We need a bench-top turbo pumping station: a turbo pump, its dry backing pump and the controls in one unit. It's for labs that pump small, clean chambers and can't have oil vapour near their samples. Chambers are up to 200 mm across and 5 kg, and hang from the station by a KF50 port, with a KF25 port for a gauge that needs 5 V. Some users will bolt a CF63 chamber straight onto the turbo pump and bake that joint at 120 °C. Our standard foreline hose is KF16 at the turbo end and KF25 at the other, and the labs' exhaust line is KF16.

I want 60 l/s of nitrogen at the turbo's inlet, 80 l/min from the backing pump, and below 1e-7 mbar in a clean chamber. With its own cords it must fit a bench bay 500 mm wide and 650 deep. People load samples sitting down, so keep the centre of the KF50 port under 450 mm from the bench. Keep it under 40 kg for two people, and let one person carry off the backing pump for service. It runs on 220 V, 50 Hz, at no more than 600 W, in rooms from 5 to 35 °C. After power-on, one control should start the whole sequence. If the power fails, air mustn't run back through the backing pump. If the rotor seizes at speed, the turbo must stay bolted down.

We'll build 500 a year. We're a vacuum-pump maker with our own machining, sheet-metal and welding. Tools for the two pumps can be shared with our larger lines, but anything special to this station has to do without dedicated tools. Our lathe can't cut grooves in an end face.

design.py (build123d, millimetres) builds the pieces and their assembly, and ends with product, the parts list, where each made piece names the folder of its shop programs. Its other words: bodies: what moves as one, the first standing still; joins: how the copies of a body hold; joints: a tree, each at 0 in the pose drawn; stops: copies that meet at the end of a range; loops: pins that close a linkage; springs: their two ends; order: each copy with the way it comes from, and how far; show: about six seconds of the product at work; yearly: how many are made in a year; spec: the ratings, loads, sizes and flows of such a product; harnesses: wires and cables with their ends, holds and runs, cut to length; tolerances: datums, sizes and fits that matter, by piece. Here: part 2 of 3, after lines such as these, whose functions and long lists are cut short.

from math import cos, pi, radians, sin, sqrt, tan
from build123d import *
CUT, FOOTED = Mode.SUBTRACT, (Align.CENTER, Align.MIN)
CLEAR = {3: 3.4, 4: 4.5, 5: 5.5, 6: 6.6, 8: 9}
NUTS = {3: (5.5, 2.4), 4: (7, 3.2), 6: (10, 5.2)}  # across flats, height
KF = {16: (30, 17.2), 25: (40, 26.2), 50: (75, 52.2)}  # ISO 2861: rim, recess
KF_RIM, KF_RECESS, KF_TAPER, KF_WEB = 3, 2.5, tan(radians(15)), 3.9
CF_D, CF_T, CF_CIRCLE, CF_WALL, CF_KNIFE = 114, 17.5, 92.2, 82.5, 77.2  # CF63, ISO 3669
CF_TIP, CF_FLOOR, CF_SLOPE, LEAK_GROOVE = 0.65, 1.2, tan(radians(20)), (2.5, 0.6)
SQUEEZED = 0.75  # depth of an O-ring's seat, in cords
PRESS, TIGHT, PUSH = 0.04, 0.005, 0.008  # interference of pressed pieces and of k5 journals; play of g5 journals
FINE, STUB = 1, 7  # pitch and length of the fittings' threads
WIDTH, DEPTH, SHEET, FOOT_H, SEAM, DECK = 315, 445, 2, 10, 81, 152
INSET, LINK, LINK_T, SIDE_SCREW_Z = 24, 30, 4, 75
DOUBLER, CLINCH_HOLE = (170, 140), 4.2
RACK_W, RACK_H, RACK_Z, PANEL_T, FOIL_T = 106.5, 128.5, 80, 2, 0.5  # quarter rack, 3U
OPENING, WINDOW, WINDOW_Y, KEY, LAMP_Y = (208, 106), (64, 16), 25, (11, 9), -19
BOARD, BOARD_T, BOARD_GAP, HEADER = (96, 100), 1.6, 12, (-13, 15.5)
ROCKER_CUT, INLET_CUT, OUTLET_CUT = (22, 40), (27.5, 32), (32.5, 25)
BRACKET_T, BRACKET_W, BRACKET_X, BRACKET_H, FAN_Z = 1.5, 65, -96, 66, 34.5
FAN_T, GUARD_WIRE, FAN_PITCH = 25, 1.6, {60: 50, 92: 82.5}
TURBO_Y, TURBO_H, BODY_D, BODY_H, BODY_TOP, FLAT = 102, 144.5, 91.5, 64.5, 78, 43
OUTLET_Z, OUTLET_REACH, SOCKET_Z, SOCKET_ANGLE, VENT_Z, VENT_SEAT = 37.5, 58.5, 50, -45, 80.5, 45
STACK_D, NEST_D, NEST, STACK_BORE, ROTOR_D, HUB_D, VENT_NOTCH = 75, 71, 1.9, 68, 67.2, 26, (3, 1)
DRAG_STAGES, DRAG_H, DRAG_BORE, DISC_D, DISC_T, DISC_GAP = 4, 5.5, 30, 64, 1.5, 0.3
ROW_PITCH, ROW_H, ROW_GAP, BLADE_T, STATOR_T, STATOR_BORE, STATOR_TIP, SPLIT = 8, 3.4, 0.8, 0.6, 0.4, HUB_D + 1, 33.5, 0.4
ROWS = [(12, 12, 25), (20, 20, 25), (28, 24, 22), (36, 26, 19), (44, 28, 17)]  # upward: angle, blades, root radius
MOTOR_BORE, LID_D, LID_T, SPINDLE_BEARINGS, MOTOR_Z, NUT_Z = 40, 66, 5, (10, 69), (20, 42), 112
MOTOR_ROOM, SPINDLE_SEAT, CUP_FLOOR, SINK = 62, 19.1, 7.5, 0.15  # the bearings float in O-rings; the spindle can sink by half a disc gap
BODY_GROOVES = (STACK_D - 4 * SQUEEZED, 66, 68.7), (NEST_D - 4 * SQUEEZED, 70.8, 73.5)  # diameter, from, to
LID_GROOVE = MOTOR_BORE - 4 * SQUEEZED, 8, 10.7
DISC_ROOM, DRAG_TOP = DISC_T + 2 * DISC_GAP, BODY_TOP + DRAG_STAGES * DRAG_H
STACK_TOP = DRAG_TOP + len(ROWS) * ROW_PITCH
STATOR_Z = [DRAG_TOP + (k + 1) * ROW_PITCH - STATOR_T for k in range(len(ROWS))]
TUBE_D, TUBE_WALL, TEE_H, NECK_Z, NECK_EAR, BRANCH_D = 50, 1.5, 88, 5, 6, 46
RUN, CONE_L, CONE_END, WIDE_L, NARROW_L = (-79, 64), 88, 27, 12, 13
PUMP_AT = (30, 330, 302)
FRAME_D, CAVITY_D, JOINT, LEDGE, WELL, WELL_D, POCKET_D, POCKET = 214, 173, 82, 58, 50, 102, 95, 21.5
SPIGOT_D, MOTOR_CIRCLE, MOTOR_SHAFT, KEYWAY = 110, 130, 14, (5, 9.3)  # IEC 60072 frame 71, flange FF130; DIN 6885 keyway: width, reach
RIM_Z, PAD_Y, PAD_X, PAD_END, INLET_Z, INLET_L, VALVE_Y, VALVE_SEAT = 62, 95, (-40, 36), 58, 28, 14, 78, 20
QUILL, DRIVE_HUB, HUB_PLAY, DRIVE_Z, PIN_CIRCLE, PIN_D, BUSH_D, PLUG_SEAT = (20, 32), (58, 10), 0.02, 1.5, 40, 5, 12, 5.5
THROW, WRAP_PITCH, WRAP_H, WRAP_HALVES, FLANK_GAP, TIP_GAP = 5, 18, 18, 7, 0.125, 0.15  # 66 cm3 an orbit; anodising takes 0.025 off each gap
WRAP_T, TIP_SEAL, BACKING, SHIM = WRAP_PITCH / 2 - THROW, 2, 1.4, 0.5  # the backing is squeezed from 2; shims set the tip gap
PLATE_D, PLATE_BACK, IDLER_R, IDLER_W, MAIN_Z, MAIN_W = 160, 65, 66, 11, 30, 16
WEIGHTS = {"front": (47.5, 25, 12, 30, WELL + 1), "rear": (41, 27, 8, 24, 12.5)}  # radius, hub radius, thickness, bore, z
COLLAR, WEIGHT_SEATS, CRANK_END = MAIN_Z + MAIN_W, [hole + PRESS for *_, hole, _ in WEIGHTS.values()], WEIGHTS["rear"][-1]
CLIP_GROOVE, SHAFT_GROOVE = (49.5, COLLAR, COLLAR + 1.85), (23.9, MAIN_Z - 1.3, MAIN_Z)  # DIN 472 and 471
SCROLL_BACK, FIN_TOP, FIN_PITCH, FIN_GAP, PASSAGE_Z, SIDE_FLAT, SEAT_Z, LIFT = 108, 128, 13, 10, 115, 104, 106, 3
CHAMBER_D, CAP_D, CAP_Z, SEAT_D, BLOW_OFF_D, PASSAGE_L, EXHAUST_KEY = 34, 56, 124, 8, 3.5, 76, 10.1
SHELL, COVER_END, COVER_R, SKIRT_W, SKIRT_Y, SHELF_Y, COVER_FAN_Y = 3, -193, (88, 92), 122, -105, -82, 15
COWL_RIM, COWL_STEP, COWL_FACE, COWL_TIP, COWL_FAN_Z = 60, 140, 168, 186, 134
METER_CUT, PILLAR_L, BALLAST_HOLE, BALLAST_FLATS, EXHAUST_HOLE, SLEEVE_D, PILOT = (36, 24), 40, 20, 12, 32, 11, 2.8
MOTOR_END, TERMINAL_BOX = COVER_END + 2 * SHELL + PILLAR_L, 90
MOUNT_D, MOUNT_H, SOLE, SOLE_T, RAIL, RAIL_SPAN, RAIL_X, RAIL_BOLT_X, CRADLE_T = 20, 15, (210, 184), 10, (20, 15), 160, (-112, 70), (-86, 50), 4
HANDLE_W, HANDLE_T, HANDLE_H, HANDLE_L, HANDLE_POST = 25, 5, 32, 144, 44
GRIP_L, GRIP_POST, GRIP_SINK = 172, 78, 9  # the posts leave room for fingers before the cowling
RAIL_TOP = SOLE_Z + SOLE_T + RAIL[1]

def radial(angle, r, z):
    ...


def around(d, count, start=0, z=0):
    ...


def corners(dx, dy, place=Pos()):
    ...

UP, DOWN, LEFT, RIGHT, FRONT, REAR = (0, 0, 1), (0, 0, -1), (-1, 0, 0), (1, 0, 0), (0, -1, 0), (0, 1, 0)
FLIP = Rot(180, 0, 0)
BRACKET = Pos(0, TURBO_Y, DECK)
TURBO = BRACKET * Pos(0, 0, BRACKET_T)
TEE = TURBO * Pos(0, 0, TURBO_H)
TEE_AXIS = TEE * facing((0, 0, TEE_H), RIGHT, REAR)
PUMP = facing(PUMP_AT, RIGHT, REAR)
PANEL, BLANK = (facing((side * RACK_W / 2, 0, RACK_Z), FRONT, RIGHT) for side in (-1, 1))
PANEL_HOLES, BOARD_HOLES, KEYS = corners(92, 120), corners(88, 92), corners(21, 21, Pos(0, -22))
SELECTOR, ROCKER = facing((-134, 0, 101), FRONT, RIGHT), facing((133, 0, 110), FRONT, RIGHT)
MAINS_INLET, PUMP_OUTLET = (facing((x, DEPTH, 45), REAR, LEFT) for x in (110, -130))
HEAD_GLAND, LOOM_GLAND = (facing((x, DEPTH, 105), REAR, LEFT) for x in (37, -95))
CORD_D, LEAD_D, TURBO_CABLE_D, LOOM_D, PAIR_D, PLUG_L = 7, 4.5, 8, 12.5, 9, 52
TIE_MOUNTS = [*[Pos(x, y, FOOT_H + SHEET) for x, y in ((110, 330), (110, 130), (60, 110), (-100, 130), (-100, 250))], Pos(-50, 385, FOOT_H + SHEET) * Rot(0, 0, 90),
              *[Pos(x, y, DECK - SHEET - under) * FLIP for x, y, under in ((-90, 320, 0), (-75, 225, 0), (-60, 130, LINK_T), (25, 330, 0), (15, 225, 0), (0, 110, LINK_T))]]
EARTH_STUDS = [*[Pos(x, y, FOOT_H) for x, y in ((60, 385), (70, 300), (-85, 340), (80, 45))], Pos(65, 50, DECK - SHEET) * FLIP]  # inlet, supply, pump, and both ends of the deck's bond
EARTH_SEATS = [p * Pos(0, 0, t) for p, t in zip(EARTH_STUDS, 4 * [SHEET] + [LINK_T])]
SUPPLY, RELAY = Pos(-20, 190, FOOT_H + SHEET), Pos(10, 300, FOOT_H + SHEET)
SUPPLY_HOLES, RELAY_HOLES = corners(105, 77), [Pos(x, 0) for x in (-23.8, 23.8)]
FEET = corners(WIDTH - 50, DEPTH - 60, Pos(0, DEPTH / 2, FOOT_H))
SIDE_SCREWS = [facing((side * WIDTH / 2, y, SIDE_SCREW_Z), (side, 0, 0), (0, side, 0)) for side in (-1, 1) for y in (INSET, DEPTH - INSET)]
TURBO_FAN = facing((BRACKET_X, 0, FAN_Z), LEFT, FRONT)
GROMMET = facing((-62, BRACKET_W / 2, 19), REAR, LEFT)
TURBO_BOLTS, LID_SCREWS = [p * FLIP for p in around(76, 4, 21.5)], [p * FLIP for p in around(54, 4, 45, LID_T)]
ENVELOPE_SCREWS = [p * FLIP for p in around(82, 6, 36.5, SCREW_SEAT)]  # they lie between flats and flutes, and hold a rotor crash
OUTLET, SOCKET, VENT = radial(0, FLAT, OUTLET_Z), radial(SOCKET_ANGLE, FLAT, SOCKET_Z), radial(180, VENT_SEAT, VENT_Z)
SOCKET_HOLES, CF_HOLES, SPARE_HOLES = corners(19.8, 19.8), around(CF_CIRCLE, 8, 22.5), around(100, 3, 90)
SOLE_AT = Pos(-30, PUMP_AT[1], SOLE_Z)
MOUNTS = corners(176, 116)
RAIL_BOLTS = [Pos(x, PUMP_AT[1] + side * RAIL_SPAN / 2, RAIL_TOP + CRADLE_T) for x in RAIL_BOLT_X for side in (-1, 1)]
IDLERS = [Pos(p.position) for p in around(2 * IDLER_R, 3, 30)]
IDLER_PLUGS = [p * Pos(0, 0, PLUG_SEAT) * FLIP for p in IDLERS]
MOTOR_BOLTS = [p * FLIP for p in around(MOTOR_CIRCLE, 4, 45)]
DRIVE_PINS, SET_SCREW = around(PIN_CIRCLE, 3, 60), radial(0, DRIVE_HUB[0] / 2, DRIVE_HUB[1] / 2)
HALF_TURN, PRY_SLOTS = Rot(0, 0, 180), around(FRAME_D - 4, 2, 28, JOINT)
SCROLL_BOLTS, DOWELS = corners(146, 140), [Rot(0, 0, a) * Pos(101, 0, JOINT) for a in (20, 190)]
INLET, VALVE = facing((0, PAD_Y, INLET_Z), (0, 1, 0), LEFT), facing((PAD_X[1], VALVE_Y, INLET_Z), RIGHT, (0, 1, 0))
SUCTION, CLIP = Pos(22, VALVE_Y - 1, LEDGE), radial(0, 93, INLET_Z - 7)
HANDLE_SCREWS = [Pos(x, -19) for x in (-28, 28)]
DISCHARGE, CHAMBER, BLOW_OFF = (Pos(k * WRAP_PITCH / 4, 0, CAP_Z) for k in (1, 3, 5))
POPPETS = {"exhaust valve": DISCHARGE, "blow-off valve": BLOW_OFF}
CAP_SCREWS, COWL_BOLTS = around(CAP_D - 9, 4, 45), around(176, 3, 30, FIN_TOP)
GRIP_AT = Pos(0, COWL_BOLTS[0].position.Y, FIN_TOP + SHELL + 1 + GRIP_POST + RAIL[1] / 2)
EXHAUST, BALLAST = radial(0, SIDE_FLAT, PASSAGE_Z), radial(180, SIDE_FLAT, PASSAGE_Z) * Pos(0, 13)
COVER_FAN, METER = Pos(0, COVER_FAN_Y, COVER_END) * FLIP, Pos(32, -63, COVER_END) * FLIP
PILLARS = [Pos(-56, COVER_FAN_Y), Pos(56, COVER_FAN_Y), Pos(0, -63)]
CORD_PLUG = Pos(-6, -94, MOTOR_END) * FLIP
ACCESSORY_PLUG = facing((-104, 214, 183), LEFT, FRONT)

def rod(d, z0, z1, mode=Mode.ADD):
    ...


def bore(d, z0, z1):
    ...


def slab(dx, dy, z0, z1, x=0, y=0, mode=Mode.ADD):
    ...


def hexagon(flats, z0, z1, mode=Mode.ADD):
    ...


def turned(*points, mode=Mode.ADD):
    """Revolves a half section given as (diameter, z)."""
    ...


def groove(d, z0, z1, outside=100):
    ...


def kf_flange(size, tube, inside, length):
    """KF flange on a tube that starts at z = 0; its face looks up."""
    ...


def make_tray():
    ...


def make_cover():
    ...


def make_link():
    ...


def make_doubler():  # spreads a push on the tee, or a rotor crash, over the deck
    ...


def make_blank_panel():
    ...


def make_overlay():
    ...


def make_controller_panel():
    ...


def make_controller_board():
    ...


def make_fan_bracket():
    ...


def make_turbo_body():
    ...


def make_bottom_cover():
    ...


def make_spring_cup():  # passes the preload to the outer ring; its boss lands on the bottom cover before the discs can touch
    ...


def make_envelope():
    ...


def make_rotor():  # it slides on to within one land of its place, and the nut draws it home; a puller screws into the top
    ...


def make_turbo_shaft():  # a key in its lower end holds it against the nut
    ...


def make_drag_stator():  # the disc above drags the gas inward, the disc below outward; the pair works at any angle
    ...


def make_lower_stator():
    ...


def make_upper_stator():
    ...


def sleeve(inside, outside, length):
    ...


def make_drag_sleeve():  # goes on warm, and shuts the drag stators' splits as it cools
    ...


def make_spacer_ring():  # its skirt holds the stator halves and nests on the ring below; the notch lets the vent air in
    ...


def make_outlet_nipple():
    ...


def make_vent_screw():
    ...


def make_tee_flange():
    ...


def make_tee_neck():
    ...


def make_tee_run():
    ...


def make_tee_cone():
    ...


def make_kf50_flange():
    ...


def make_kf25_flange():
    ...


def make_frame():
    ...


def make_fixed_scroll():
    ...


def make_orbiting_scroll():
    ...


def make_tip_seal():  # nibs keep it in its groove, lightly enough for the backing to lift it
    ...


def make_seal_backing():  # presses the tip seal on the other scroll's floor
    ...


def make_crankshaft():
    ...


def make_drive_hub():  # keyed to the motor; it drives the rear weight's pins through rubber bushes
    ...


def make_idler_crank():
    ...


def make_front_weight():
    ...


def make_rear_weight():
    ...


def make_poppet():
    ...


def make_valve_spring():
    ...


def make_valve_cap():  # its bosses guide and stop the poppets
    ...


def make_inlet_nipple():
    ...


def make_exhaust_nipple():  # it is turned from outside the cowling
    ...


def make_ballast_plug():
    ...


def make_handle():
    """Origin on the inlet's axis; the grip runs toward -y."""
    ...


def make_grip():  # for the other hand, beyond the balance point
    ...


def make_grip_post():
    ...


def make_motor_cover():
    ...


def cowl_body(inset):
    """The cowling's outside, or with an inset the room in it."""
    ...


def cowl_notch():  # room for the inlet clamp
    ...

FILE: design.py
def make_cowling():
    with BuildPart() as cowling:
        add(cowl_body(0))
        add(cowl_body(SHELL), mode=CUT)
        with BuildPart():  # a duct and bosses for the fan, so that it draws only through the holes
            for across, taper, mode in ((94, -0.6, Mode.ADD), (90, 0.6, CUT)):
                with BuildSketch(Plane.XY.offset(COWL_FAN_Z + FAN_T)):
                    RectangleRounded(across, across, across / 2 - 40)
                extrude(amount=20, taper=taper, mode=mode)
            with Locations(fan_holes(92, COWL_FAN_Z + FAN_T)):
                Cone(4.2, 4.6, 20, align=(Align.CENTER, Align.CENTER, Align.MIN))
                bore(PILOT, 0, 8)
            add(cowl_body(1), mode=Mode.INTERSECT)
        outer = around(96, 36, -20)
        with Locations(*around(64, 26, 5), *around(80, 30, 5), *[p for k, p in enumerate(outer) if k % 9 > 4]):
            bore(6, COWL_FACE, COWL_TIP)
        with BuildPart(mode=CUT):  # the holes over the duct's walls are blind
            with Locations([p for k, p in enumerate(outer) if k % 9 <= 4]):
                rod(6, COWL_FACE, COWL_TIP)
            add(cowl_body(1), mode=CUT)
        with Locations(COWL_BOLTS):
            bore(SLEEVE_D + 0.2, 0, SHELL)
        groove(43, COWL_TIP - 0.6, COWL_TIP, 46)
        add(cowl_notch(), mode=CUT)
        with Locations(BALLAST):
            bore(BALLAST_HOLE, 0, 20)
        with Locations(EXHAUST):
            bore(EXHAUST_HOLE, 0, 20)
    return cowling.part


def make_sole_plate():
    with BuildPart() as plate:
        with BuildSketch():
            RectangleRounded(*SOLE, 8)
        extrude(amount=SOLE_T)
        with Locations(MOUNTS):
            bore(CLEAR[6], 0, SOLE_T)
        with Locations(SOLE_AT.inverse()), Locations(RAIL_BOLTS):
            bore(6, -40, 0)
    return plate.part


def make_rail():
    with BuildPart() as rail:
        with BuildSketch(Plane.YZ.offset(RAIL_X[0])):
            RectangleRounded(*RAIL, 1)
        extrude(amount=RAIL_X[1] - RAIL_X[0])
        with Locations([(x, 0) for x in RAIL_BOLT_X]):
            Hole(CLEAR[6] / 2)
    return rail.part


# Bought parts
def screw(head, d, length):
    with BuildPart() as part:
        rod(d, -length, 0)
        if head == "hex":
            flats, top = {6: (10, 4), 8: (13, 5.3)}[d]
            hexagon(flats, 0, top)
            turned((flats, top), (flats + 4, top), (flats + 4, top - 1.2), mode=CUT)
            return part.part
        if head == "flat":
            top = 0
            turned((0, 0), (2.24 * d, 0), (d, -0.62 * d), (0, -0.62 * d))
        else:
            across, top = {"cap": (1.5 * d + 1, d), "pan": (1.9 * d, 0.78 * d), "button": (1.9 * d, 0.55 * d)}[head]
            rod(across, 0, top)
            fillet(part.edges().sort_by(Axis.Z)[-1], d * (0.1 if head == "cap" else 0.4))
        if head == "pan":
            with PolarLocations(0, 2, angular_range=180):
                slab(d, d / 4, top / 3, top, mode=CUT)
        else:
            hexagon(({3: 2.5, 4: 3, 5: 4, 6: 5, 8: 6} if head == "cap" else {3: 2, 4: 2.5, 5: 3})[d], top - 0.45 * d, top, CUT)
    return part.part


def nut(d, size=None):
    flats, high = size or NUTS[d]
    with BuildPart() as part:
        hexagon(flats, 0, high)
        bore(d, 0, high)
    return part.part


def lock_nut(d):
    flats, high = NUTS[d]
    with BuildPart() as part:
        hexagon(flats, 0, high)
        rod(flats - 0.5, 0, high + 1.7)
        Hole(d / 2)
    return part.part


def stepped(*steps, hole=None):
    """A round part from (diameter, z0, z1) steps."""
    with BuildPart() as part:
        for step in steps:
            rod(*step)
        if hole:
            bore(*hole)
    return part.part


def o_ring(inside, cord):
    with BuildPart() as ring:
        Torus((inside + cord) / 2, cord / 2)
    return ring.part


def bearing(inside, outside, width):
    race = inside + 0.32 * (outside - inside)
    return sleeve(inside, race, width), sleeve(race, outside, width)


def fan_holes(size, z=0):
    return corners(FAN_PITCH[size], FAN_PITCH[size], Pos(0, 0, z))


def fan_frame(size):
    with BuildPart() as frame:
        with BuildSketch(Plane.XY, Plane.XY.offset(FAN_T - 4)):
            RectangleRounded(size, size, 4)
        extrude(amount=4)
        rod(size - 0.4, 0, FAN_T)
        bore(size - 3, 0, FAN_T)
        rod(size / 2, 0, 3)
        with PolarLocations(0, 2, 45, 180):
            slab(size - 2, 3, 0, 3)
        with Locations(fan_holes(size)):
            if size == 92:  # ribbed corners, for screws through both flanges
                rod(8, 0, FAN_T)
            bore(3.5 if size == 60 else 4.3, 0, FAN_T)
    return frame.part


def fan_rotor(size):
    with BuildPart() as rotor:
        rod(size / 2, 3.2, FAN_T - 1)
        with Locations(around(0.68 * size, 7, z=14)):
            Box(0.3 * size, 20, 1, rotation=(55, 0, 0))
        rod(size - 5, 0, FAN_T, Mode.INTERSECT)
    return rotor.part


def fan_guard(size, rings):
    w, reach = GUARD_WIRE, FAN_PITCH[size] / sqrt(2)
    with BuildPart() as guard:
        with Locations((0, 0, 1.2 * w)):
            for k in range(rings):
                Torus((size / 2 - 3) * (k + 1) / rings, w / 2)
        with Locations([radial(45 + 90 * k, 0, w / 2) for k in range(4)]):
            rod(w - 0.1, 2, reach - 2.5)
        with Locations(fan_holes(size)):
            rod(8, 0, w)
            bore(3.5 if size == 60 else 4.5, 0, w)
    return guard.part


def make_motor():
    rail = RAIL_TOP - PUMP_AT[2]
    with BuildPart() as motor:
        rod(130, MOTOR_END, -36)
        rod(96, -36, 0)
        rod(160, -8, 0)
        rod(SPIGOT_D - 0.04, 0, 3.5)
        bore(90, 0, 3.5)
        slab(TERMINAL_BOX, 50, MOTOR_END, -36, y=rail + CRADLE_T + 25)  # terminal box and capacitor
        slab(RAIL_SPAN + 18, CRADLE_T, RAIL_X[0] - PUMP_AT[0] + 10, RAIL_X[1] - PUMP_AT[0] - 5, y=rail + CRADLE_T / 2)
        bore(MOTOR_SHAFT, -40, 0)
        with Locations(MOTOR_BOLTS):
            bore(10, 0, 8)
        with Locations(PUMP.inverse()), Locations(RAIL_BOLTS):
            bore(7, -CRADLE_T, 0)
        with Locations(PILLARS):
            bore(5, MOTOR_END, MOTOR_END + 10)
        with Locations(CORD_PLUG):  # IEC 60320 C14
            slab(23, 15, -15, 0, mode=CUT)
    return motor.part


def make_motor_shaft():
    with BuildPart() as shaft:
        rod(MOTOR_SHAFT, -40, 30)
        with BuildSketch(Plane.YZ), Locations((0, 14.5)):  # DIN 6885 A 5 x 5 x 25
            SlotOverall(25, KEYWAY[0], rotation=90)
        extrude(amount=9)
    return shaft.part


def make_cord_plug():
    with BuildPart() as plug:
        slab(23 + PRESS, 15, -15, 26)
        turned((0, 26), (14, 26), (10, PLUG_L), (0, PLUG_L))
    return plug.part


def make_accessory_plug():
    with BuildPart() as plug:
        slab(16, 9, 10, 40)
        fillet(plug.edges(), 2)
        rod(8, 0, 10)
        bore(LEAD_D, 0, 10)
        slab(14, 6.5, 40, 49)
        slab(12.5, 5, 41, 49, mode=CUT)
    return plug.part


def make_socket():
    with BuildPart() as socket:
        slab(26, 26, 0, 2.5)
        fillet(socket.edges().filter_by(Axis.Z), 3)
        rod(13.8, -4, 0)
        rod(16, 0, 16)
        with Locations(SOCKET_HOLES):
            bore(CLEAR[3], 0, 3)
    return socket.part


def make_gasket():
    with BuildPart() as gasket:
        rod(CF_WALL - 0.2, -1.05, 1.05)
        bore(63.7, -2, 2)
        for way in (-1, 1):  # the knife edges' bite
            turned((CF_KNIFE, way * CF_TIP), (CF_KNIFE + 4, way * (CF_TIP + 2 * CF_SLOPE)), (CF_KNIFE - 0.4, way * CF_FLOOR), mode=CUT)
    return gasket.part


def make_dust_cap():
    rim = KF[50][0]
    with BuildPart() as cap:
        turned((0, 0), (rim, 0), (rim, -KF_RIM), (rim - 1, -KF_RIM - 0.3), (rim, -6), (rim + 3, -6), (rim + 3, 0.5), (rim + 2, 1.2), (0, 1.2))
    return cap.part


def make_kf_blank():
    with BuildPart() as blank:
        kf_flange(25, 28, 0, 5)
    return blank.part


def make_clamp_half():
    flank = [(d, KF_WEB / 2 + KF_RIM + (KF[25][0] - d) / 2 * KF_TAPER) for d in (32, 44)]
    with BuildPart() as clamp:
        rod(55, -8, 8)
        slab(22, 18, -8, 8, x=30.5)
        split(bisect_by=Plane.ZX)
        with Locations((-31.5, 0)):  # hinge knuckle
            bore(13, -8, 0)
            rod(13, 0, 8)
        turned(*flank, *[(d, -z) for d, z in flank[::-1]], mode=CUT)
        bore(32, -8, 8)
        slab(30, 2, -8, 8, x=30.5, mode=CUT)
        slab(10, 20, -2.7, 2.7, x=38, mode=CUT)
    return clamp.part


def make_clamp_bolt():
    with BuildPart() as bolt:
        rod(10, -13, -9)
        rod(5, -9, 25)
        rod(11, 9, 17)
        with BuildSketch(Plane.YZ), Locations((0, 13)), PolarLocations(8, 2, 45, 180):
            SlotOverall(14, 8)
        extrude(amount=1.5, both=True)
    return bolt.part


def snap_in(bezel, cut_out, panel, depth, recess):
    """A panel unit with a bezel, a recessed face and two catches behind the panel."""
    with BuildPart() as unit:
        slab(*bezel, 0, 3)
        fillet(unit.edges().filter_by(Axis.Z), 1.5)
        slab(cut_out[0] - 0.2, cut_out[1] - 0.2, -depth, 0)
        slab(8, cut_out[1] + 1, -panel - 2, -panel)
        slab(*recess[:2], 3 - recess[2], 3, mode=CUT)
    return unit.part


def make_rocker():
    with BuildPart() as rocker:
        with BuildSketch(Plane.YZ):
            Polygon((-13, 0), (0, -3), (13, 0), (13, 10), (0, 5.5), (-13, 4.5), align=None)
        extrude(amount=8, both=True)
    return rocker.part


def make_selector():
    with BuildPart() as selector:
        slab(30, 46, 0, 1.5, y=8)  # legend plate
        slab(26, 13, 1, 1.5, y=22.5, mode=CUT)
        rod(29, 0, 12)
        rod(22, -16, 0)
        slab(14, 16, -42, -16)
    return selector.part


def make_selector_knob():
    with BuildPart() as knob:
        with BuildSketch(Plane.XY.offset(16)):
            Polygon((-3, -25), (3, -25), (5, 0), (3.5, 13), (-3.5, 13), (-5, 0), align=None)
        extrude(amount=14)
        fillet(knob.edges().group_by(Axis.Z)[-1], 1.5)
        rod(26, 12, 18)
    return knob.part


def make_display():
    with BuildPart() as display:
        slab(71.3, 24.3, -7.9, -0.3)
        slab(80, 36, -9.5, -7.9)
        slab(40.6, 2.5, -BOARD_GAP, -9.5, *HEADER)  # pin header
    return display.part


def block(dx, dy, z0, z1):
    with BuildPart() as part:
        slab(dx, dy, z0, z1)
        fillet(part.edges().filter_by(Axis.Z), 1)
    return part.part


def make_power_supply():
    with BuildPart() as supply:
        slab(129, 97, 0, 30)
        slab(17, 97, 18, 30, x=56, mode=CUT)
        with Locations(SUPPLY_HOLES):
            bore(3, 0, 5)
    return supply.part


def make_relay():
    with BuildPart() as relay:
        slab(60, 45, 0, 23)
        with Locations(RELAY_HOLES):
            slab(13, 12, 4, 23, mode=CUT)
            bore(CLEAR[4], 0, 4)
    return relay.part


def circlip(inside, outside, thick, gap):
    with BuildPart() as clip:
        add(sleeve(inside, outside, thick))
        slab(12, gap, 0, thick, x=inside / 2, mode=CUT)
    return clip.part


def make_foot():
    with BuildPart() as foot:
        turned((0, 15), (6, 15), (6, 0), (20, 0), (17, -FOOT_H), (0, -FOOT_H))
    return foot.part


def make_pillar():
    with BuildPart() as pillar:
        hexagon(8, -PILLAR_L, 0)
        rod(5, 0, 8)
        bore(5, -PILLAR_L, 12 - PILLAR_L)
    return pillar.part


def make_idler_plug():
    with BuildPart() as plug:
        rod(12, -12, 0)
        rod(17, 0, 5)
        hexagon(6, -2, 5, CUT)
    return plug.part


def make_tie_mount():
    with BuildPart() as mount:
        slab(19, 19, 0, 1.5)
        slab(6, 9, 0, 4.5)
        slab(6, 4.5, 1.5, 3.3, mode=CUT)
    return mount.part


def gland(size, cable):
    with BuildPart() as part:
        rod(size, -8, 6)
        hexagon(size + 4, 0, 3.5)
        rod(size + 4, 5.5, 20)
        bore(cable, -8, 20)
    return part.part


def make_cable_clip():
    with BuildPart() as clip:
        slab(12, 9, 0, 2, x=-1)
        bore(CLEAR[4], 0, 2)
        with Locations(Pos(-7, 0, LEAD_D / 2 + 1) * Rot(90, 0, 0)):
            rod(LEAD_D + 1.8, -4.5, 4.5)
            bore(LEAD_D, -4.5, 4.5)
    return clip.part


if __name__ == "__main__":
    spindle_inner, spindle_outer = bearing(8, 19, 6)
    main_inner, main_outer = bearing(25, 47, MAIN_W)
    crank_inner, crank_outer = bearing(15, 32, 9)
    idler_inner, idler_outer = bearing(8, 22, IDLER_W)
    drag_stator, lower_stator, upper_stator = make_drag_stator(), make_lower_stator(), make_upper_stator()
    orbit, drive = PUMP * Pos(THROW, 0), PUMP * Pos(0, 0, DRIVE_Z)
    idler_seats = [place * p for place in (PUMP * Pos(0, 0, LEDGE - IDLER_W), orbit * Pos(0, 0, PLATE_BACK)) for p in IDLERS]
    small_fan = BRACKET * TURBO_FAN
    small_fan_back = small_fan * Pos(0, 0, -BRACKET_T - FAN_T)
    large_fans = [PUMP * COVER_FAN * Pos(0, 0, -SHELL - FAN_T), PUMP * Pos(0, 0, COWL_FAN_Z)]
    clamp = PUMP * INLET * Pos(0, 0, INLET_L + KF_WEB / 2)
    mounts, rack_holes = [SOLE_AT * p for p in MOUNTS], [panel * p for panel in (PANEL, BLANK) for p in PANEL_HOLES]
    tips = {1: PUMP * Pos(0, 0, JOINT - TIP_GAP) * Rot(0, 0, 180), -1: orbit * Pos(0, 0, JOINT + WRAP_H - TIP_SEAL)}
    seated, seated_thin = Pos(0, 0, -SQUEEZED), Pos(0, 0, -0.75 * SQUEEZED)
    assembly = Compound(children=[
        make_tray(),  # Tray-1
        make_cover(),  # Cover-1
        *[p * Pos(0, 0, -SHEET - LINK_T) * make_link() for p in SIDE_SCREWS],  # Link
        BRACKET * Pos(0, 0, -SHEET - LINK_T) * make_doubler(),  # Doubler-1
        *[p * screw("button", 4, 8) for p in SIDE_SCREWS],  # Side screw
        *[p * make_foot() for p in FEET],  # Foot
        *[p * Pos(0, 0, SHEET) * lock_nut(6) for p in FEET],  # Foot nut
        SUPPLY * make_power_supply(),  # Power supply-1
        *[SUPPLY * p * Pos(0, 0, -SHEET) * FLIP * screw("pan", 3, 6) for p in SUPPLY_HOLES],  # Supply screw
        RELAY * make_relay(),  # Relay-1
        *[RELAY * p * Pos(0, 0, -SHEET) * stepped((4, 0, 12)) for p in RELAY_HOLES],  # Relay stud
        *[RELAY * p * Pos(0, 0, 4) * lock_nut(4) for p in RELAY_HOLES],  # Relay nut
        MAINS_INLET * snap_in((31, 36), INLET_CUT, SHEET, 24, (24, 16, 16)),  # Mains inlet-1
        PUMP_OUTLET * snap_in((35, 29), OUTLET_CUT, SHEET, 24, (23, 15, 15)),  # Pump outlet-1
        PUMP_OUTLET * Pos(0, 0, 3) * make_cord_plug(),  # Outlet plug-1
        *[p * stepped((4, 0, 12)) for p in EARTH_STUDS],  # Earth stud
        *[p * Pos(0, 0, 1) * sleeve(4.1, 7.6, 0.9) for p in EARTH_SEATS],  # Earth washer
        *[p * Pos(0, 0, 1.9) * nut(4) for p in EARTH_SEATS],  # Earth nut
        HEAD_GLAND * gland(20, PAIR_D),  # Cord gland-1
        LOOM_GLAND * gland(25, LOOM_D),  # Loom gland-1
        HEAD_GLAND * Pos(0, 0, -SHEET) * FLIP * nut(20, (26, 5)),  # Gland nut-1
        LOOM_GLAND * Pos(0, 0, -SHEET) * FLIP * nut(25, (32, 5)),  # Loom gland nut-1
        *[p * make_tie_mount() for p in TIE_MOUNTS],  # Tie mount
        SELECTOR * make_selector(),  # Selector-1
        SELECTOR * Rot(0, 0, -30) * make_selector_knob(),  # Selector knob-1
        SELECTOR * Pos(0, 0, -SHEET - 5) * sleeve(22, 29, 5),  # Selector ring-1
        ROCKER * snap_in((26, 46), ROCKER_CUT, SHEET, 35, (16, 32, 9)),  # Breaker-1
        ROCKER * make_rocker(),  # Rocker-1
        BLANK * make_blank_panel(),  # Blank panel-1
        PANEL * make_controller_panel(),  # Controller panel-1
        PANEL * Pos(0, 0, PANEL_T) * make_overlay(),  # Overlay-1
        *[p * Pos(0, 0, PANEL_T + FOIL_T) * screw("button", 3, 8) for p in rack_holes],  # Panel screw
        *[p * Pos(0, 0, -SHEET) * FLIP * stepped((CLINCH_HOLE, -0.9, 0), (6.3, 0, 1.5), hole=(3, -1, 2)) for p in rack_holes],  # Panel nut
        *[PANEL * p * Pos(0, 0, -BOARD_GAP) * sleeve(3, CLINCH_HOLE, BOARD_GAP + PANEL_T) for p in BOARD_HOLES],  # Standoff
        PANEL * Pos(0, 0, -BOARD_GAP) * Rot(0, 180, 0) * make_controller_board(),  # Controller board-1
        *[PANEL * p * Pos(0, 0, -BOARD_GAP - BOARD_T) * FLIP * screw("pan", 3, 6) for p in BOARD_HOLES],  # Board screw
        PANEL * Pos(0, WINDOW_Y) * make_display(),  # Display-1
        *[PANEL * p * block(12, 12, -BOARD_GAP, -8) for p in KEYS],  # Key switch
        *[PANEL * p * block(*KEY, -7.7, 3.5) for p in KEYS],  # Key
        PANEL * Pos(0, LAMP_Y) * stepped((4.5, -BOARD_GAP, -1), (3, -1, 3)),  # Lamp-1
        BRACKET * make_fan_bracket(),  # Fan bracket-1
        BRACKET * GROMMET * stepped((11, -3, -BRACKET_T), (8, -BRACKET_T, 0), (11, 0, 3), hole=(LEAD_D, -3, 3)),  # Grommet-1
        small_fan_back * fan_frame(60),  # Turbo fan-1
        small_fan_back * fan_rotor(60),  # Turbo fan rotor-1
        *[p * fan_guard(60, 5) for p in (small_fan, small_fan_back * FLIP)],  # Small guard
        *[face * p * screw("pan", 3, 12) for face in (small_fan, small_fan_back * FLIP) for p in fan_holes(60, GUARD_WIRE)],  # Turbo fan screw
        *[small_fan_back * p * seat * lock_nut(3) for seat in (Pos(0, 0, FAN_T - 4) * FLIP, Pos(0, 0, 4)) for p in fan_holes(60)],  # Turbo fan nut
        TURBO * make_turbo_body(),  # Turbo body-1
        *[BRACKET * Pos(0, 0, -SHEET - LINK_T) * p * screw("cap", 5, 16) for p in TURBO_BOLTS],  # Turbo bolt
        TURBO * make_bottom_cover(),  # Bottom cover-1
        TURBO * Pos(0, 0, sum(LID_GROOVE[1:]) / 2) * o_ring(37, 2),  # Bottom O-ring-1
        *[TURBO * p * Pos(0, 0, LID_T - 0.3) * screw("flat", 4, 12) for p in LID_SCREWS],  # Bottom screw
        TURBO * Pos(0, 0, CUP_FLOOR) * sleeve(15.3, 18.6, 1),  # Preload spring-1
        TURBO * make_spring_cup(),  # Spring cup-1
        *[TURBO * Pos(0, 0, z) * spindle_inner for z in SPINDLE_BEARINGS],  # Ceramic bearing inner
        *[TURBO * Pos(0, 0, z) * spindle_outer for z in SPINDLE_BEARINGS],  # Ceramic bearing outer
        *[TURBO * Pos(0, 0, z + 3) * o_ring(19, 1.5) for z in SPINDLE_BEARINGS],  # Damping O-ring
        TURBO * stepped((MOTOR_BORE + 0.05, *MOTOR_Z), hole=(20, *MOTOR_Z)),  # Turbo motor stator-1
        TURBO * stepped((19, *MOTOR_Z), hole=(9.98, *MOTOR_Z)),  # Turbo motor core-1
        TURBO * make_turbo_shaft(),  # Turbo shaft-1
        TURBO * make_rotor(),  # Rotor-1
        TURBO * Pos(0, 0, NUT_Z) * nut(6),  # Rotor nut-1
        *[TURBO * p * drag_stator for k in range(DRAG_STAGES) for p in around(0, 2, 90 * k, BODY_TOP + DRAG_H * k)],  # Drag stator
        TURBO * make_drag_sleeve(),  # Drag sleeve-1
        *[TURBO * Pos(0, 0, DRAG_TOP + ROW_PITCH * k) * make_spacer_ring() for k in range(len(ROWS))],  # Spacer ring
        *[TURBO * p * lower_stator for z in STATOR_Z[:2] for p in around(0, 2, z=z)],  # Lower stator
        *[TURBO * p * upper_stator for z in STATOR_Z[2:4] for p in around(0, 2, z=z)],  # Upper stator
        TURBO * Pos(0, 0, STACK_TOP) * FLIP * sleeve(71.3, 74.7, NEST + STATOR_T),  # Stack spring-1
        TURBO * Pos(0, 0, sum(BODY_GROOVES[0][1:]) / 2) * o_ring(72, 2),  # Envelope O-ring-1
        TURBO * Pos(0, 0, sum(BODY_GROOVES[1][1:]) / 2) * o_ring(68, 2),  # Sleeve O-ring-1
        *[TURBO * p * screw("cap", 4, 40) for p in ENVELOPE_SCREWS],  # Envelope screw
        TURBO * make_envelope(),  # Envelope-1
        TURBO * VENT * make_vent_screw(),  # Vent screw-1
        TURBO * VENT * seated_thin * o_ring(6, 1.5),  # Vent O-ring-1
        TURBO * OUTLET * make_outlet_nipple(),  # Outlet nipple-1
        *[p * seated * o_ring(17, 2) for p in (TURBO * OUTLET, PUMP * EXHAUST)],  # Nipple O-ring
        TURBO * SOCKET * make_socket(),  # Socket-1
        TURBO * SOCKET * seated * o_ring(15, 2),  # Socket O-ring-1
        *[TURBO * SOCKET * p * Pos(0, 0, 2.5) * screw("cap", 3, 8) for p in SOCKET_HOLES],  # Socket screw
        TURBO * SOCKET * stepped((21, 7, 19), (18, 19, 24), (22, 24, 30), hole=(16, 7, 16)),  # Turbo plug-1
        TURBO * SOCKET * stepped((22, 30, 44), (15, 44, 48)),  # Plug boot-1
        TEE * make_gasket(),  # Copper gasket-1
        TEE * make_tee_flange(),  # Tee flange-1
        TEE * Pos(0, 0, NECK_Z) * make_tee_neck(),  # Tee neck-1
        TEE_AXIS * make_tee_run(),  # Tee run-1
        TEE_AXIS * Pos(0, 0, RUN[0]) * FLIP * make_tee_cone(),  # Tee cone-1
        TEE_AXIS * Pos(0, 0, RUN[0] - CONE_L) * FLIP * make_kf25_flange(),  # KF25 flange-1
        TEE_AXIS * Pos(0, 0, RUN[1]) * make_kf50_flange(),  # KF50 flange-1
        TEE_AXIS * Pos(0, 0, RUN[1] + WIDE_L) * make_dust_cap(),  # Dust cap-1
        *[TEE * p * Pos(0, 0, CF_T) * sleeve(8.4, 16, 1.6) for p in CF_HOLES],  # Flange washer
        *[TEE * p * Pos(0, 0, CF_T + 1.6) * screw("hex", 8, 40) for p in CF_HOLES],  # Flange bolt
        *[p * Pos(0, 0, -MOUNT_H) * stepped((MOUNT_D, 0, MOUNT_H), (6, -18, MOUNT_H + 18)) for p in mounts],  # Rubber mount
        *[p * seat * lock_nut(6) for seat in (Pos(0, 0, -MOUNT_H - SHEET) * FLIP, Pos(0, 0, SOLE_T)) for p in mounts],  # Mount nut
        SOLE_AT * make_sole_plate(),  # Sole plate-1
        *[Pos(0, PUMP_AT[1] + side * RAIL_SPAN / 2, RAIL_TOP - RAIL[1] / 2) * make_rail() for side in (-1, 1)],  # Rail
        *[p * sleeve(6.4, 12, 1.6) for p in RAIL_BOLTS],  # Rail washer
        *[p * Pos(0, 0, 1.6) * screw("hex", 6, 30) for p in RAIL_BOLTS],  # Rail bolt
        PUMP * make_motor(),  # Scroll motor-1
        PUMP * make_motor_shaft(),  # Motor shaft-1
        *[PUMP * p * Pos(0, 0, 8) * screw("hex", 8, 20) for p in MOTOR_BOLTS],  # Motor bolt
        drive * make_drive_hub(),  # Drive hub-1
        drive * SET_SCREW * Pos(0, 0, -12) * stepped((5, -8, 0)),  # Hub screw-1
        *[drive * p * sleeve(PIN_D, BUSH_D, DRIVE_HUB[1]) for p in DRIVE_PINS],  # Drive bush
        *[drive * p * Pos(0, 0, 1) * stepped((PIN_D, 0, 18)) for p in DRIVE_PINS],  # Drive pin
        PUMP * make_frame(),  # Frame-1
        PUMP * CLIP * make_cable_clip(),  # Cable clip-1
        PUMP * CLIP * Pos(0, 0, 2) * screw("pan", 4, 8),  # Clip screw-1
        PUMP * Pos(0, 0, POCKET) * sleeve(25, 40, 7),  # Shaft seal-1
        PUMP * Pos(0, 0, MAIN_Z) * main_inner,  # Main bearing inner-1
        PUMP * Pos(0, 0, MAIN_Z) * main_outer,  # Main bearing outer-1
        PUMP * Pos(0, 0, COLLAR) * circlip(41, CLIP_GROOVE[0], 1.75, 8),  # Circlip-1
        PUMP * Pos(0, 0, MAIN_Z) * FLIP * circlip(SHAFT_GROOVE[0], 30, 1.2, 4),  # Shaft circlip-1
        PUMP * make_crankshaft(),  # Crankshaft-1
        PUMP * Pos(0, 0, WEIGHTS["front"][-1]) * make_front_weight(),  # Front weight-1
        PUMP * Pos(0, 0, CRANK_END) * HALF_TURN * make_rear_weight(),  # Rear weight-1
        orbit * Pos(0, 0, PLATE_BACK) * crank_inner,  # Crank bearing inner-1
        orbit * Pos(0, 0, PLATE_BACK) * crank_outer,  # Crank bearing outer-1
        *[PUMP * p * Pos(0, 0, LEDGE) * make_idler_crank() for p in IDLERS],  # Idler crank
        *[PUMP * p * Pos(0, 0, LEDGE) * sleeve(8, 12, SHIM) for p in IDLERS],  # Idler shim
        *[p * FLIP * sleeve(5.3, 10, 1) for p in idler_seats[:3]],  # Idler washer
        *[p * FLIP * Pos(0, 0, 1) * screw("cap", 5, 8) for p in idler_seats[:3]],  # Idler screw
        *[PUMP * p * make_idler_plug() for p in IDLER_PLUGS],  # Idler plug
        *[p * idler_inner for p in idler_seats],  # Idler bearing inner
        *[p * idler_outer for p in idler_seats],  # Idler bearing outer
        orbit * make_orbiting_scroll(),  # Orbiting scroll-1
        *[p * make_tip_seal() for p in tips.values()],  # Tip seal
        *[p * Pos(0, 0, deeper * TIP_SEAL) * make_seal_backing() for deeper, p in tips.items()],  # Seal backing
        PUMP * make_fixed_scroll(),  # Fixed scroll-1
        PUMP * Pos(0, 0, JOINT - 1.25 * SQUEEZED) * o_ring(184, 2.5),  # Main O-ring-1
        *[PUMP * p * Pos(0, 0, -7) * stepped((4, 0, 12)) for p in DOWELS],  # Dowel
        *[PUMP * p * Pos(0, 0, SCROLL_BACK) * screw("cap", 5, 35) for p in SCROLL_BOLTS],  # Scroll bolt
        *[PUMP * p * Pos(0, 0, SEAT_Z - CAP_Z) * make_poppet() for p in POPPETS.values()],  # Poppet
        *[PUMP * p * Pos(0, 0, SEAT_Z + 3 - CAP_Z) * make_valve_spring() for p in POPPETS.values()],  # Valve spring
        PUMP * CHAMBER * make_valve_cap(),  # Valve cap-1
        PUMP * CHAMBER * seated * o_ring(35, 2),  # Cap O-ring-1
        PUMP * VALVE * seated * o_ring(21, 2),  # Valve O-ring-1
        *[PUMP * CHAMBER * p * Pos(0, 0, 4) * screw("flat", 3, 10) for p in CAP_SCREWS],  # Cap screw
        PUMP * EXHAUST * make_exhaust_nipple(),  # Exhaust nipple-1
        PUMP * BALLAST * make_ballast_plug(),  # Ballast plug-1
        PUMP * BALLAST * seated_thin * o_ring(9, 1.5),  # Ballast O-ring-1
        PUMP * VALVE * stepped((20, -STUB, 0), (32, 0, 40), (14, 40, 43), hole=(8, -STUB, 20)),  # Isolation valve-1
        PUMP * VALVE * stepped((13, -VALVE_SEAT, 3 - VALVE_SEAT), (7.9, 3 - VALVE_SEAT, 14)),  # Valve plunger-1
        PUMP * INLET * make_inlet_nipple(),  # Inlet nipple-1
        PUMP * INLET * seated * o_ring(25, 2),  # Inlet O-ring-1
        clamp * stepped((26, -4, 4), (28, -KF_WEB / 2, KF_WEB / 2), hole=(24, -4, 4)),  # Centring ring-1
        clamp * o_ring(28, 5),  # Centring seal-1
        clamp * Pos(0, 0, KF_WEB / 2 + 5) * FLIP * make_kf_blank(),  # Inlet blank-1
        *[p * make_clamp_half() for p in (clamp, clamp * FLIP)],  # Clamp half
        clamp * Pos(35.5, 0) * Rot(-90, 0, 0) * make_clamp_bolt(),  # Clamp bolt-1
        PUMP * INLET * make_handle(),  # Handle-1
        *[PUMP * INLET * p * Pos(0, 0, HANDLE_T) * screw("flat", 5, 12) for p in HANDLE_SCREWS],  # Handle screw
        PUMP * make_cowling(),  # Cowling-1
        *[PUMP * p * stepped((SLEEVE_D, 0, SHELL), (14, SHELL, SHELL + 1), hole=(8.4, 0, SHELL + 1)) for p in COWL_BOLTS],  # Cowling sleeve
        PUMP * COWL_BOLTS[2] * Pos(0, 0, SHELL + 1) * screw("cap", 8, 16),  # Cowling bolt-1
        *[PUMP * p * Pos(0, 0, SHELL + 1) * make_grip_post() for p in COWL_BOLTS[:2]],  # Grip post
        PUMP * GRIP_AT * make_grip(),  # Grip-1
        *[PUMP * p * Pos(0, 0, SHELL + 1 + GRIP_POST + RAIL[1] - GRIP_SINK) * screw("cap", 8, 100) for p in COWL_BOLTS[:2]],  # Grip screw
        PUMP * make_motor_cover(),  # Motor cover-1
        *[PUMP * p * Pos(0, 0, MOTOR_END) * make_pillar() for p in PILLARS],  # Pillar
        *[PUMP * p * Pos(0, 0, COVER_END) * FLIP * screw("flat", 5, 12) for p in PILLARS],  # Cover screw
        large_fans[0] * fan_frame(92),  # Scroll fan-1

        large_fans[1] * fan_frame(92),  # Head fan-1
        large_fans[0] * fan_rotor(92),  # Scroll fan rotor-1
        large_fans[1] * fan_rotor(92),  # Head fan rotor-1
        PUMP * COVER_FAN * fan_guard(92, 6),  # Large guard-1
        *[PUMP * COVER_FAN * p * screw("pan", 4, 35) for p in fan_holes(92, GUARD_WIRE)],  # Guard screw
        *[large_fans[0] * FLIP * p * lock_nut(4) for p in fan_holes(92)],  # Guard nut
        *[large_fans[1] * FLIP * p * screw("pan", 3.5, 32) for p in fan_holes(92)],  # Cowling fan screw
        PUMP * METER * snap_in((42, 30), METER_CUT, SHELL, 20, (24, 7, 1)),  # Hour meter-1
        PUMP * CORD_PLUG * make_cord_plug(),  # Cord plug-1
        ACCESSORY_PLUG * make_accessory_plug(),  # Accessory plug-1
    ])


def point(place, x=0, y=0, z=0):
    return [round(v, 3) for v in (place * Pos(x, y, z)).position]


def way(place, x=0, y=0, z=1):
    return point(Location((0, 0, 0), place.orientation), x, y, z)


def copies(name, last, first=1):
    return [f"{name}-{k}" for k in range(first, last + 1)]


def thread(male, d, pitch, z0, z1, place=Pos()):
    return {"male": male, "d": d, "pitch": pitch, "from": point(place, z=z0), "to": point(place, z=z1)}


def made(material, finish, *names, **more):
    return {name: {"folder": name.lower().replace(" ", "_"), "material": material, "finish": finish, **more} for name in names}


def unit(name, material, finish, grams, *threads, **more):
    return {"bought": name, "material": material, "finish": finish, "grams": grams, **({"threads": threads} if threads else {}), **more}


def put(what, side, travel=40, **more):
    return {"put": [what] if isinstance(what, str) else what, "from": side, "travel": travel, **more}


def group(name, first, *steps):
    return {"group": name, "steps": [{"put": [first]}, *steps]}


def rings(name, k):
    return [f"{name} bearing inner-{k}", f"{name} bearing outer-{k}"]


def joint(name, kind, place, on="frame", **more):
    return {"name": name, "type": kind, "on": on, "moves": name, "at": point(place), "axis": way(place), **more}


def stator_pair(name, k, angle=0):
    return [put(f"{name}-{2 * k + 1 + half}", way(Rot(0, 0, angle + 180 * half), 0, 1, 0), 60) for half in (0, 1)]


def end(on, by, place, at, out, row=None, **more):
    """A wire end, given in the frame of its part."""
    return {"on": on, "by": by, "at": point(place, *at), "out": way(place, *out), **({"row": way(place, *row)} if row else {}), **more}


def header(ref, **more):
    return {"board": "Controller board-1", "ref": ref, **more}


def tied(k, bundle):
    return {"tie": f"Tie mount-{k}", "at": point(TIE_MOUNTS[k - 1], z=4.7 + bundle / 2), "along": way(TIE_MOUNTS[k - 1], *REAR)}


def tied_to_buffer(k, side, bundle):
    return {"tie": f"Rubber mount-{k}", "at": point(SOLE_AT * MOUNTS[k - 1], side * (MOUNT_D + bundle + 0.4) / 2, 0, -MOUNT_H / 2), "along": REAR}


def earth(k, out):
    return end(f"Earth stud-{k}", "ring M4", EARTH_SEATS[k - 1], (0, 0, 0), out, UP)


def led(place, *points):
    return [point(place, *p) for p in points]


def twin(start, finish, plus, minus, amps):
    """A two-core lead; each core is (net, pin, pin)."""
    return {"kind": "2x0.25 grey cable", "d": LEAD_D, "from": start, "to": finish,
            "cores": [[net, str(a), str(b), colour, amps] for (net, a, b), colour in ((plus, "red"), (minus, "black"))]}


def mains_pair(start, finish, size, amps, stage="", skip=0):
    return [[net + stage, f"{start}.{pin + skip}", f"{finish}.{pin}", f"{size} {colour}", amps] for net, pin, colour in (("L", 1, "brown"), ("N", 2, "blue"))]


ALUMINIUM, STAINLESS, BLACK, PAINT = "aluminium 6061-T6", "stainless steel 304L", "black plastic", "#c9cdd6 paint"
SELECTOR_NAME, BREAKER_NAME = "selector switch 22 mm, 2 positions with detent, 1 NO, with legend plate", "rocker switch with thermal breaker, 2-pole, 250 V 5 A"
MOTOR_NAME = "single-phase capacitor motor 230 V 250 W 1450 rpm, IEC 71 B35, with thermal cut-out and C14 inlet"
TURBO_MOTOR_NAME, VALVE_NAME = "three-phase brushless motor set 24 V 50 W 80000 rpm, potted for vacuum, with thermistor", "solenoid cartridge valve M20x1, 24 V DC 8 W, spring closed, FKM seat"
SMALL_FAN_NAME, LARGE_FAN_NAME = "axial fan 60 x 60 x 25, 24 V, 38 m3/h", "mains axial fan 92 x 92 x 25, 230 V, 58 m3/h"
HEAD_FAN_NAME = "axial fan 92 x 92 x 25, 24 V, 3 W, 75 m3/h, with plug socket"
BEARINGS = {  # name, grams
    "Ceramic": ("hybrid angular contact ball bearing 719/8 P4, 8 x 19 x 6, silicon nitride balls, PEEK cage, vacuum grease, 110000 rpm", 6),
    "Main": ("double-row angular contact ball bearing 3005-2RS P6 C4, 25 x 47 x 16, PFPE grease", 110),
    "Idler": ("double-row angular contact ball bearing 30/8-2RS P6 C4, 8 x 22 x 11, PFPE grease", 20)}
KEY_NAME, CLAMP_NAME, CENTRING_NAME = "tactile switch 12 x 12 with cap, through-hole", "hinged KF25 clamp with swing bolt and wing nut", "KF25 centring ring with FKM O-ring 28 x 5"
FANS = {"turbo fan": BRACKET * TURBO_FAN, "motor fan": PUMP * COVER_FAN, "head fan": PUMP * Pos(0, 0, COWL_FAN_Z)}
OUT_OF_SOCKET, FAN_PLUG, HEAD_PLUG, EARTH = way(TURBO * SOCKET), [-143, 190, DECK + 4], [37, 500, DECK], "0.75 mm2 green-yellow"
TURBO_CORES = [("U", "brown", 2), ("V", "black", 2), ("W", "grey", 2), ("NTC", "white", 0.01), ("GND", "blue", 0.01)]

# Wiring inside the base and the pumps
HARNESSES = [
    {"name": "Mains", "after": "Tie mount-1",  # what joins tray and deck is plugged through the rack opening, once the deck is on
     "ends": {"inlet": end("Mains inlet-1", "spade 4.8", MAINS_INLET, (0, 0, -24), DOWN, RIGHT, pitch=8),
              "outlet": end("Pump outlet-1", "spade 4.8", PUMP_OUTLET, (0, 0, -24), DOWN, RIGHT, pitch=8),
              "breaker in": end("Breaker-1", "spade 6.3", ROCKER, (0, -10, -35), DOWN, RIGHT, pitch=11, after="@deck"),
              "breaker out": end("Breaker-1", "spade 6.3", ROCKER, (0, 10, -35), DOWN, RIGHT, pitch=11, after="@deck"),
              "supply": end("Power supply-1", "fork", SUPPLY, (58, 28, 18), RIGHT, FRONT, pitch=9.5),
              "relay": end("Relay-1", "screw", RELAY, (0, 22.5, 15), REAR, LEFT, pitch=25),
              "tray": earth(1, RIGHT), "supply earth": earth(2, RIGHT), "pump earth": earth(3, REAR)},
     "holds": {"rear": {"at": [100, 365, 35], "along": REAR}, "t1": tied(1, 7), "middle": {"at": [105, 270, 25], "along": REAR}, "t2": tied(2, 6),
               "front": {"at": [125, 90, 60], "along": [0, -1, 2]}, "cord": {"at": [10, 385, 30], "along": RIGHT}, "t3": tied(6, 4),
               "left": {"at": [-100, 378, 32], "along": RIGHT}},
     "runs": [["inlet", 50, "rear"], ["tray", 50, "rear"], ["supply earth", 45, "middle"], ["pump earth", 45, "left"],
              ["rear", 43, "t1", 65, "middle", 145, "t2", 70, "front", 65, "breaker in"], ["front", 85, "breaker out"], ["middle", 85, "supply"],
              ["rear", 100, "cord", 70, "relay"], ["cord", 65, "t3", 56, "left", 50, "outlet"]],
     "wires": [*mains_pair("inlet", "breaker in", "0.75 mm2", 2.5), *mains_pair("breaker out", "supply", "0.75 mm2", 2.5, "1"),
               ["L1", "supply.1", "relay.1", "0.75 mm2 brown", 2], ["L2", "relay.2", "outlet.1", "0.75 mm2 brown", 2], ["N1", "supply.2", "outlet.2", "0.75 mm2 blue", 2],
               *[["PE", a, b, EARTH] for a, b in (("inlet.3", "tray.1"), ("supply.3", "supply earth.1"), ("outlet.3", "pump earth.1"))]]},
    {"name": "Deck bond", "after": "@deck", "ends": {"tray": earth(4, REAR), "deck": earth(5, RIGHT)},
     "runs": [["tray", 175, [95, 75, 80], "deck"]], "wires": [["PE", "tray.1", "deck.1", EARTH]]},
    {"name": "Pump cord", "after": "Outlet plug-1",
     "ends": {"outlet": end("Pump outlet-1", "C13", PUMP_OUTLET, (0, 0, PLUG_L + 3), UP, drawn="Outlet plug-1"),
              "pump": end("Scroll motor-1", "C13", PUMP * CORD_PLUG, (0, 0, PLUG_L), UP, drawn="Cord plug-1")},
     "holds": {"t": tied_to_buffer(2, -1, CORD_D + 2), "wrap": {"at": [-139, 300, 157], "along": REAR}},
     "runs": [["outlet", 260, [-131, 540, 85], [-132, 510, 145], [-134, 450, 158], "t"],
              {"via": ["t", 89, "wrap"], "cover": "white spiral"}, ["wrap", 175, [-150, 268, 180], [-185, 266, 198], [-204, 297, 207], "pump"]],
     "cables": [{"kind": "3x0.75 black mains cable", "d": CORD_D, "from": "outlet", "to": "pump",
                 "cores": [["L2", "1", "1", "brown", 2], ["N1", "2", "2", "blue", 2], ["PE", "3", "3", "green-yellow"]]}]},
    {"name": "24 V", "after": "Tie mount-1",
     "ends": {"supply": end("Power supply-1", "fork", SUPPLY, (58, -25, 18), RIGHT, REAR, pitch=9.5), "board": header("J1", after="@deck")},
     "holds": {"t": tied(3, 4)}, "runs": [["supply", 75, [70, 150, 28], "t", 145, [20, 75, 25], "board"]],
     "wires": [["VIN", "supply.1", "board.1", "AWG18 red", 3], ["GND", "supply.2", "board.2", "AWG18 black", 3]]},
    {"name": "Relay control", "after": "Tie mount-1",
     "ends": {"relay": end("Relay-1", "screw", RELAY, (0, -22.5, 15), FRONT, LEFT, pitch=25), "board": header("J5", after="@deck")},
     "holds": {"t1": tied(5, 3), "t2": tied(4, 3)},
     "runs": [["relay", 150, [-30, 255, 22], [-85, 275, 20], "t1"], {"via": ["t1", 123, "t2", 165, [-115, 80, 40], "board"], "cover": "twisted"}],
     "wires": [["AUX", "board.1", "relay.1", "AWG24 red", 0.02], ["RELAY", "board.2", "relay.2", "AWG24 white", 0.02]]},
    {"name": "Selector", "after": "@controller",
     "ends": {"switch": end("Selector-1", "ferrule", SELECTOR, (0, 0, -42), DOWN, REAR, pitch=8), "board": header("J3")},
     "runs": [{"via": ["switch", 110, [-113, 78, 104], "board"], "cover": "twisted"}],
     "wires": [["SELECT", "board.1", "switch.1", "AWG24 yellow", 0.01], ["GND", "board.2", "switch.2", "AWG24 black", 0.01]]},
    {"name": "Fan lead", "after": "Turbo bolt-1",
     "ends": {"fan": end("Turbo fan-1", "lead", BRACKET, (BRACKET_X + BRACKET_T + FAN_T, 24.5, 19), RIGHT, UP, pitch=1.3),
              "plug": {"by": "JST PH 2", "at": FAN_PLUG, "out": FRONT, "row": RIGHT, "mates": "Turbo loom.fan", "fitted_in_place": True}},
     "runs": [{"via": ["fan", 125, *led(BRACKET * GROMMET, (0, 0, -3), (0, 0, 6)), [-85, 160, 166], [-128, 163, 157], "plug"], "cover": "grey sleeve"}],
     "wires": [["AUX", "fan.1", "plug.1", "AWG24 red", 0.1], ["FAN", "fan.2", "plug.2", "AWG24 black", 0.1]]},
    {"name": "Turbo loom", "after": "Accessory plug-1",
     "ends": {"turbo": end("Socket-1", "M17 5", TURBO * SOCKET, (0, 0, 48), UP, drawn="Plug boot-1"),
              "fan": {"by": "JST PH 2", "at": FAN_PLUG, "out": REAR, "row": RIGHT, "mates": "Fan lead.plug"},
              "usb": end("Accessory plug-1", "mould", ACCESSORY_PLUG, (0, 0, 10), DOWN),
              **{ref: header(ref, fitted_in_place=True) for ref in ("J2", "J4", "J6")}},
     "holds": {"right": {"at": [85, 229, 160], "along": RIGHT}, "left": {"at": [-50, 229, 160], "along": RIGHT},
               "rail": {"by": "tape", "on": "Rail-1", "at": [-55, 237.5, 183], "along": RIGHT},
               "t1": tied_to_buffer(1, 1, LOOM_D + 2), "t2": tied_to_buffer(2, 1, LOOM_D + 2), "gland": {"by": "Loom gland-1", "at": point(LOOM_GLAND, z=6), "along": REAR},
               **{f"t{k}": tied(k, LOOM_D + 0.5) for k in (7, 8, 9)}},
     "runs": [["turbo", 385, [102, 15, 195], [171, 28, 178], [180, 74, 172], [170, 168, 165], [135, 220, 162], "right"],
              ["usb", 68, point(ACCESSORY_PLUG), "rail"], {"via": ["rail", 360, [20, 228, 176], [110, 220, 170], [162, 205, 168], [181, 214, 164], [182, 236, 161], [160, 246, 158], "right"], "dressed": True},
              ["fan", 112, [-120, 220, 156], "left"],
              {"via": ["right", 136, "left", 80, "t1", 118, "t2"], "cover": "white spiral"},
              ["t2", 200, [-97, 450, 161], [-96, 500, 129], "gland", 142, "t7", 98, "t8", 98, "t9"], ["t9", 130, "J2"], ["t9", 130, "J4"], ["t9", 145, "J6"]],
     "cables": [{"kind": "5x0.5 grey cable", "d": TURBO_CABLE_D, "from": "J2", "to": "turbo",
                 "cores": [[net, str(k + 1), str(k + 1), colour, amps] for k, (net, colour, amps) in enumerate(TURBO_CORES)]},
                twin("J4", "fan", ("AUX", 1, 1), ("FAN", 2, 2), 0.1), twin("J6", "usb", ("VBUS", 1, 1), ("GND", 4, 4), 0.5)]},
    {"name": "Turbo motor leads", "after": "Turbo motor stator-1",
     "ends": {"stator": end("Turbo motor stator-1", "lead", TURBO * Rot(0, 0, SOCKET_ANGLE - 260), (15, 0, MOTOR_Z[1]), UP, REAR, pitch=1.2),
              "socket": end("Socket-1", "solder", TURBO * SOCKET, (0, 0, -4), DOWN, REAR, pitch=2)},
     "runs": [{"via": ["stator", 90, *[point(TURBO * Rot(0, 0, SOCKET_ANGLE - a), 14.5, 0, SOCKET_Z) for a in range(230, 10, -30)], "socket"], "dressed": True}],
     "wires": [[net, f"stator.{k + 1}", f"socket.{k + 1}", f"AWG24 PTFE {colour}", amps] for k, (net, colour, amps) in enumerate(TURBO_CORES)]},
    {"name": "Motor cover leads", "after": "Guard nut-1",
     "ends": {"box": end("Scroll motor-1", "JST VH 5", PUMP, (-32, -68, MOTOR_END), DOWN, RIGHT, after="@motor cover"),
              "meter": end("Hour meter-1", "lead", PUMP * METER, (-10, 0, -20), DOWN, RIGHT, pitch=2),
              "fan": end("Scroll fan-1", "lead", PUMP * COVER_FAN, (30, 46, -SHELL - FAN_T + 2), REAR, RIGHT, pitch=2)},
     "runs": [{"via": ["box", 125, *led(PUMP, (-30, -55, -182), (-12, -45, -165), (8, -50, -153)), "meter"], "cover": "sleeve"},
              {"via": ["box", 110, *led(PUMP, (-20, -66, -183), (0, -50, -178), (20, -46, -167)), "fan"], "cover": "sleeve"}],
     "wires": [*mains_pair("box", "meter", "AWG20", 0.1, skip=3), *mains_pair("box", "fan", "AWG20", 0.1), ["PE", "box.3", "fan.3", EARTH]]},  # to the lug on the fan's frame, which earths its guard
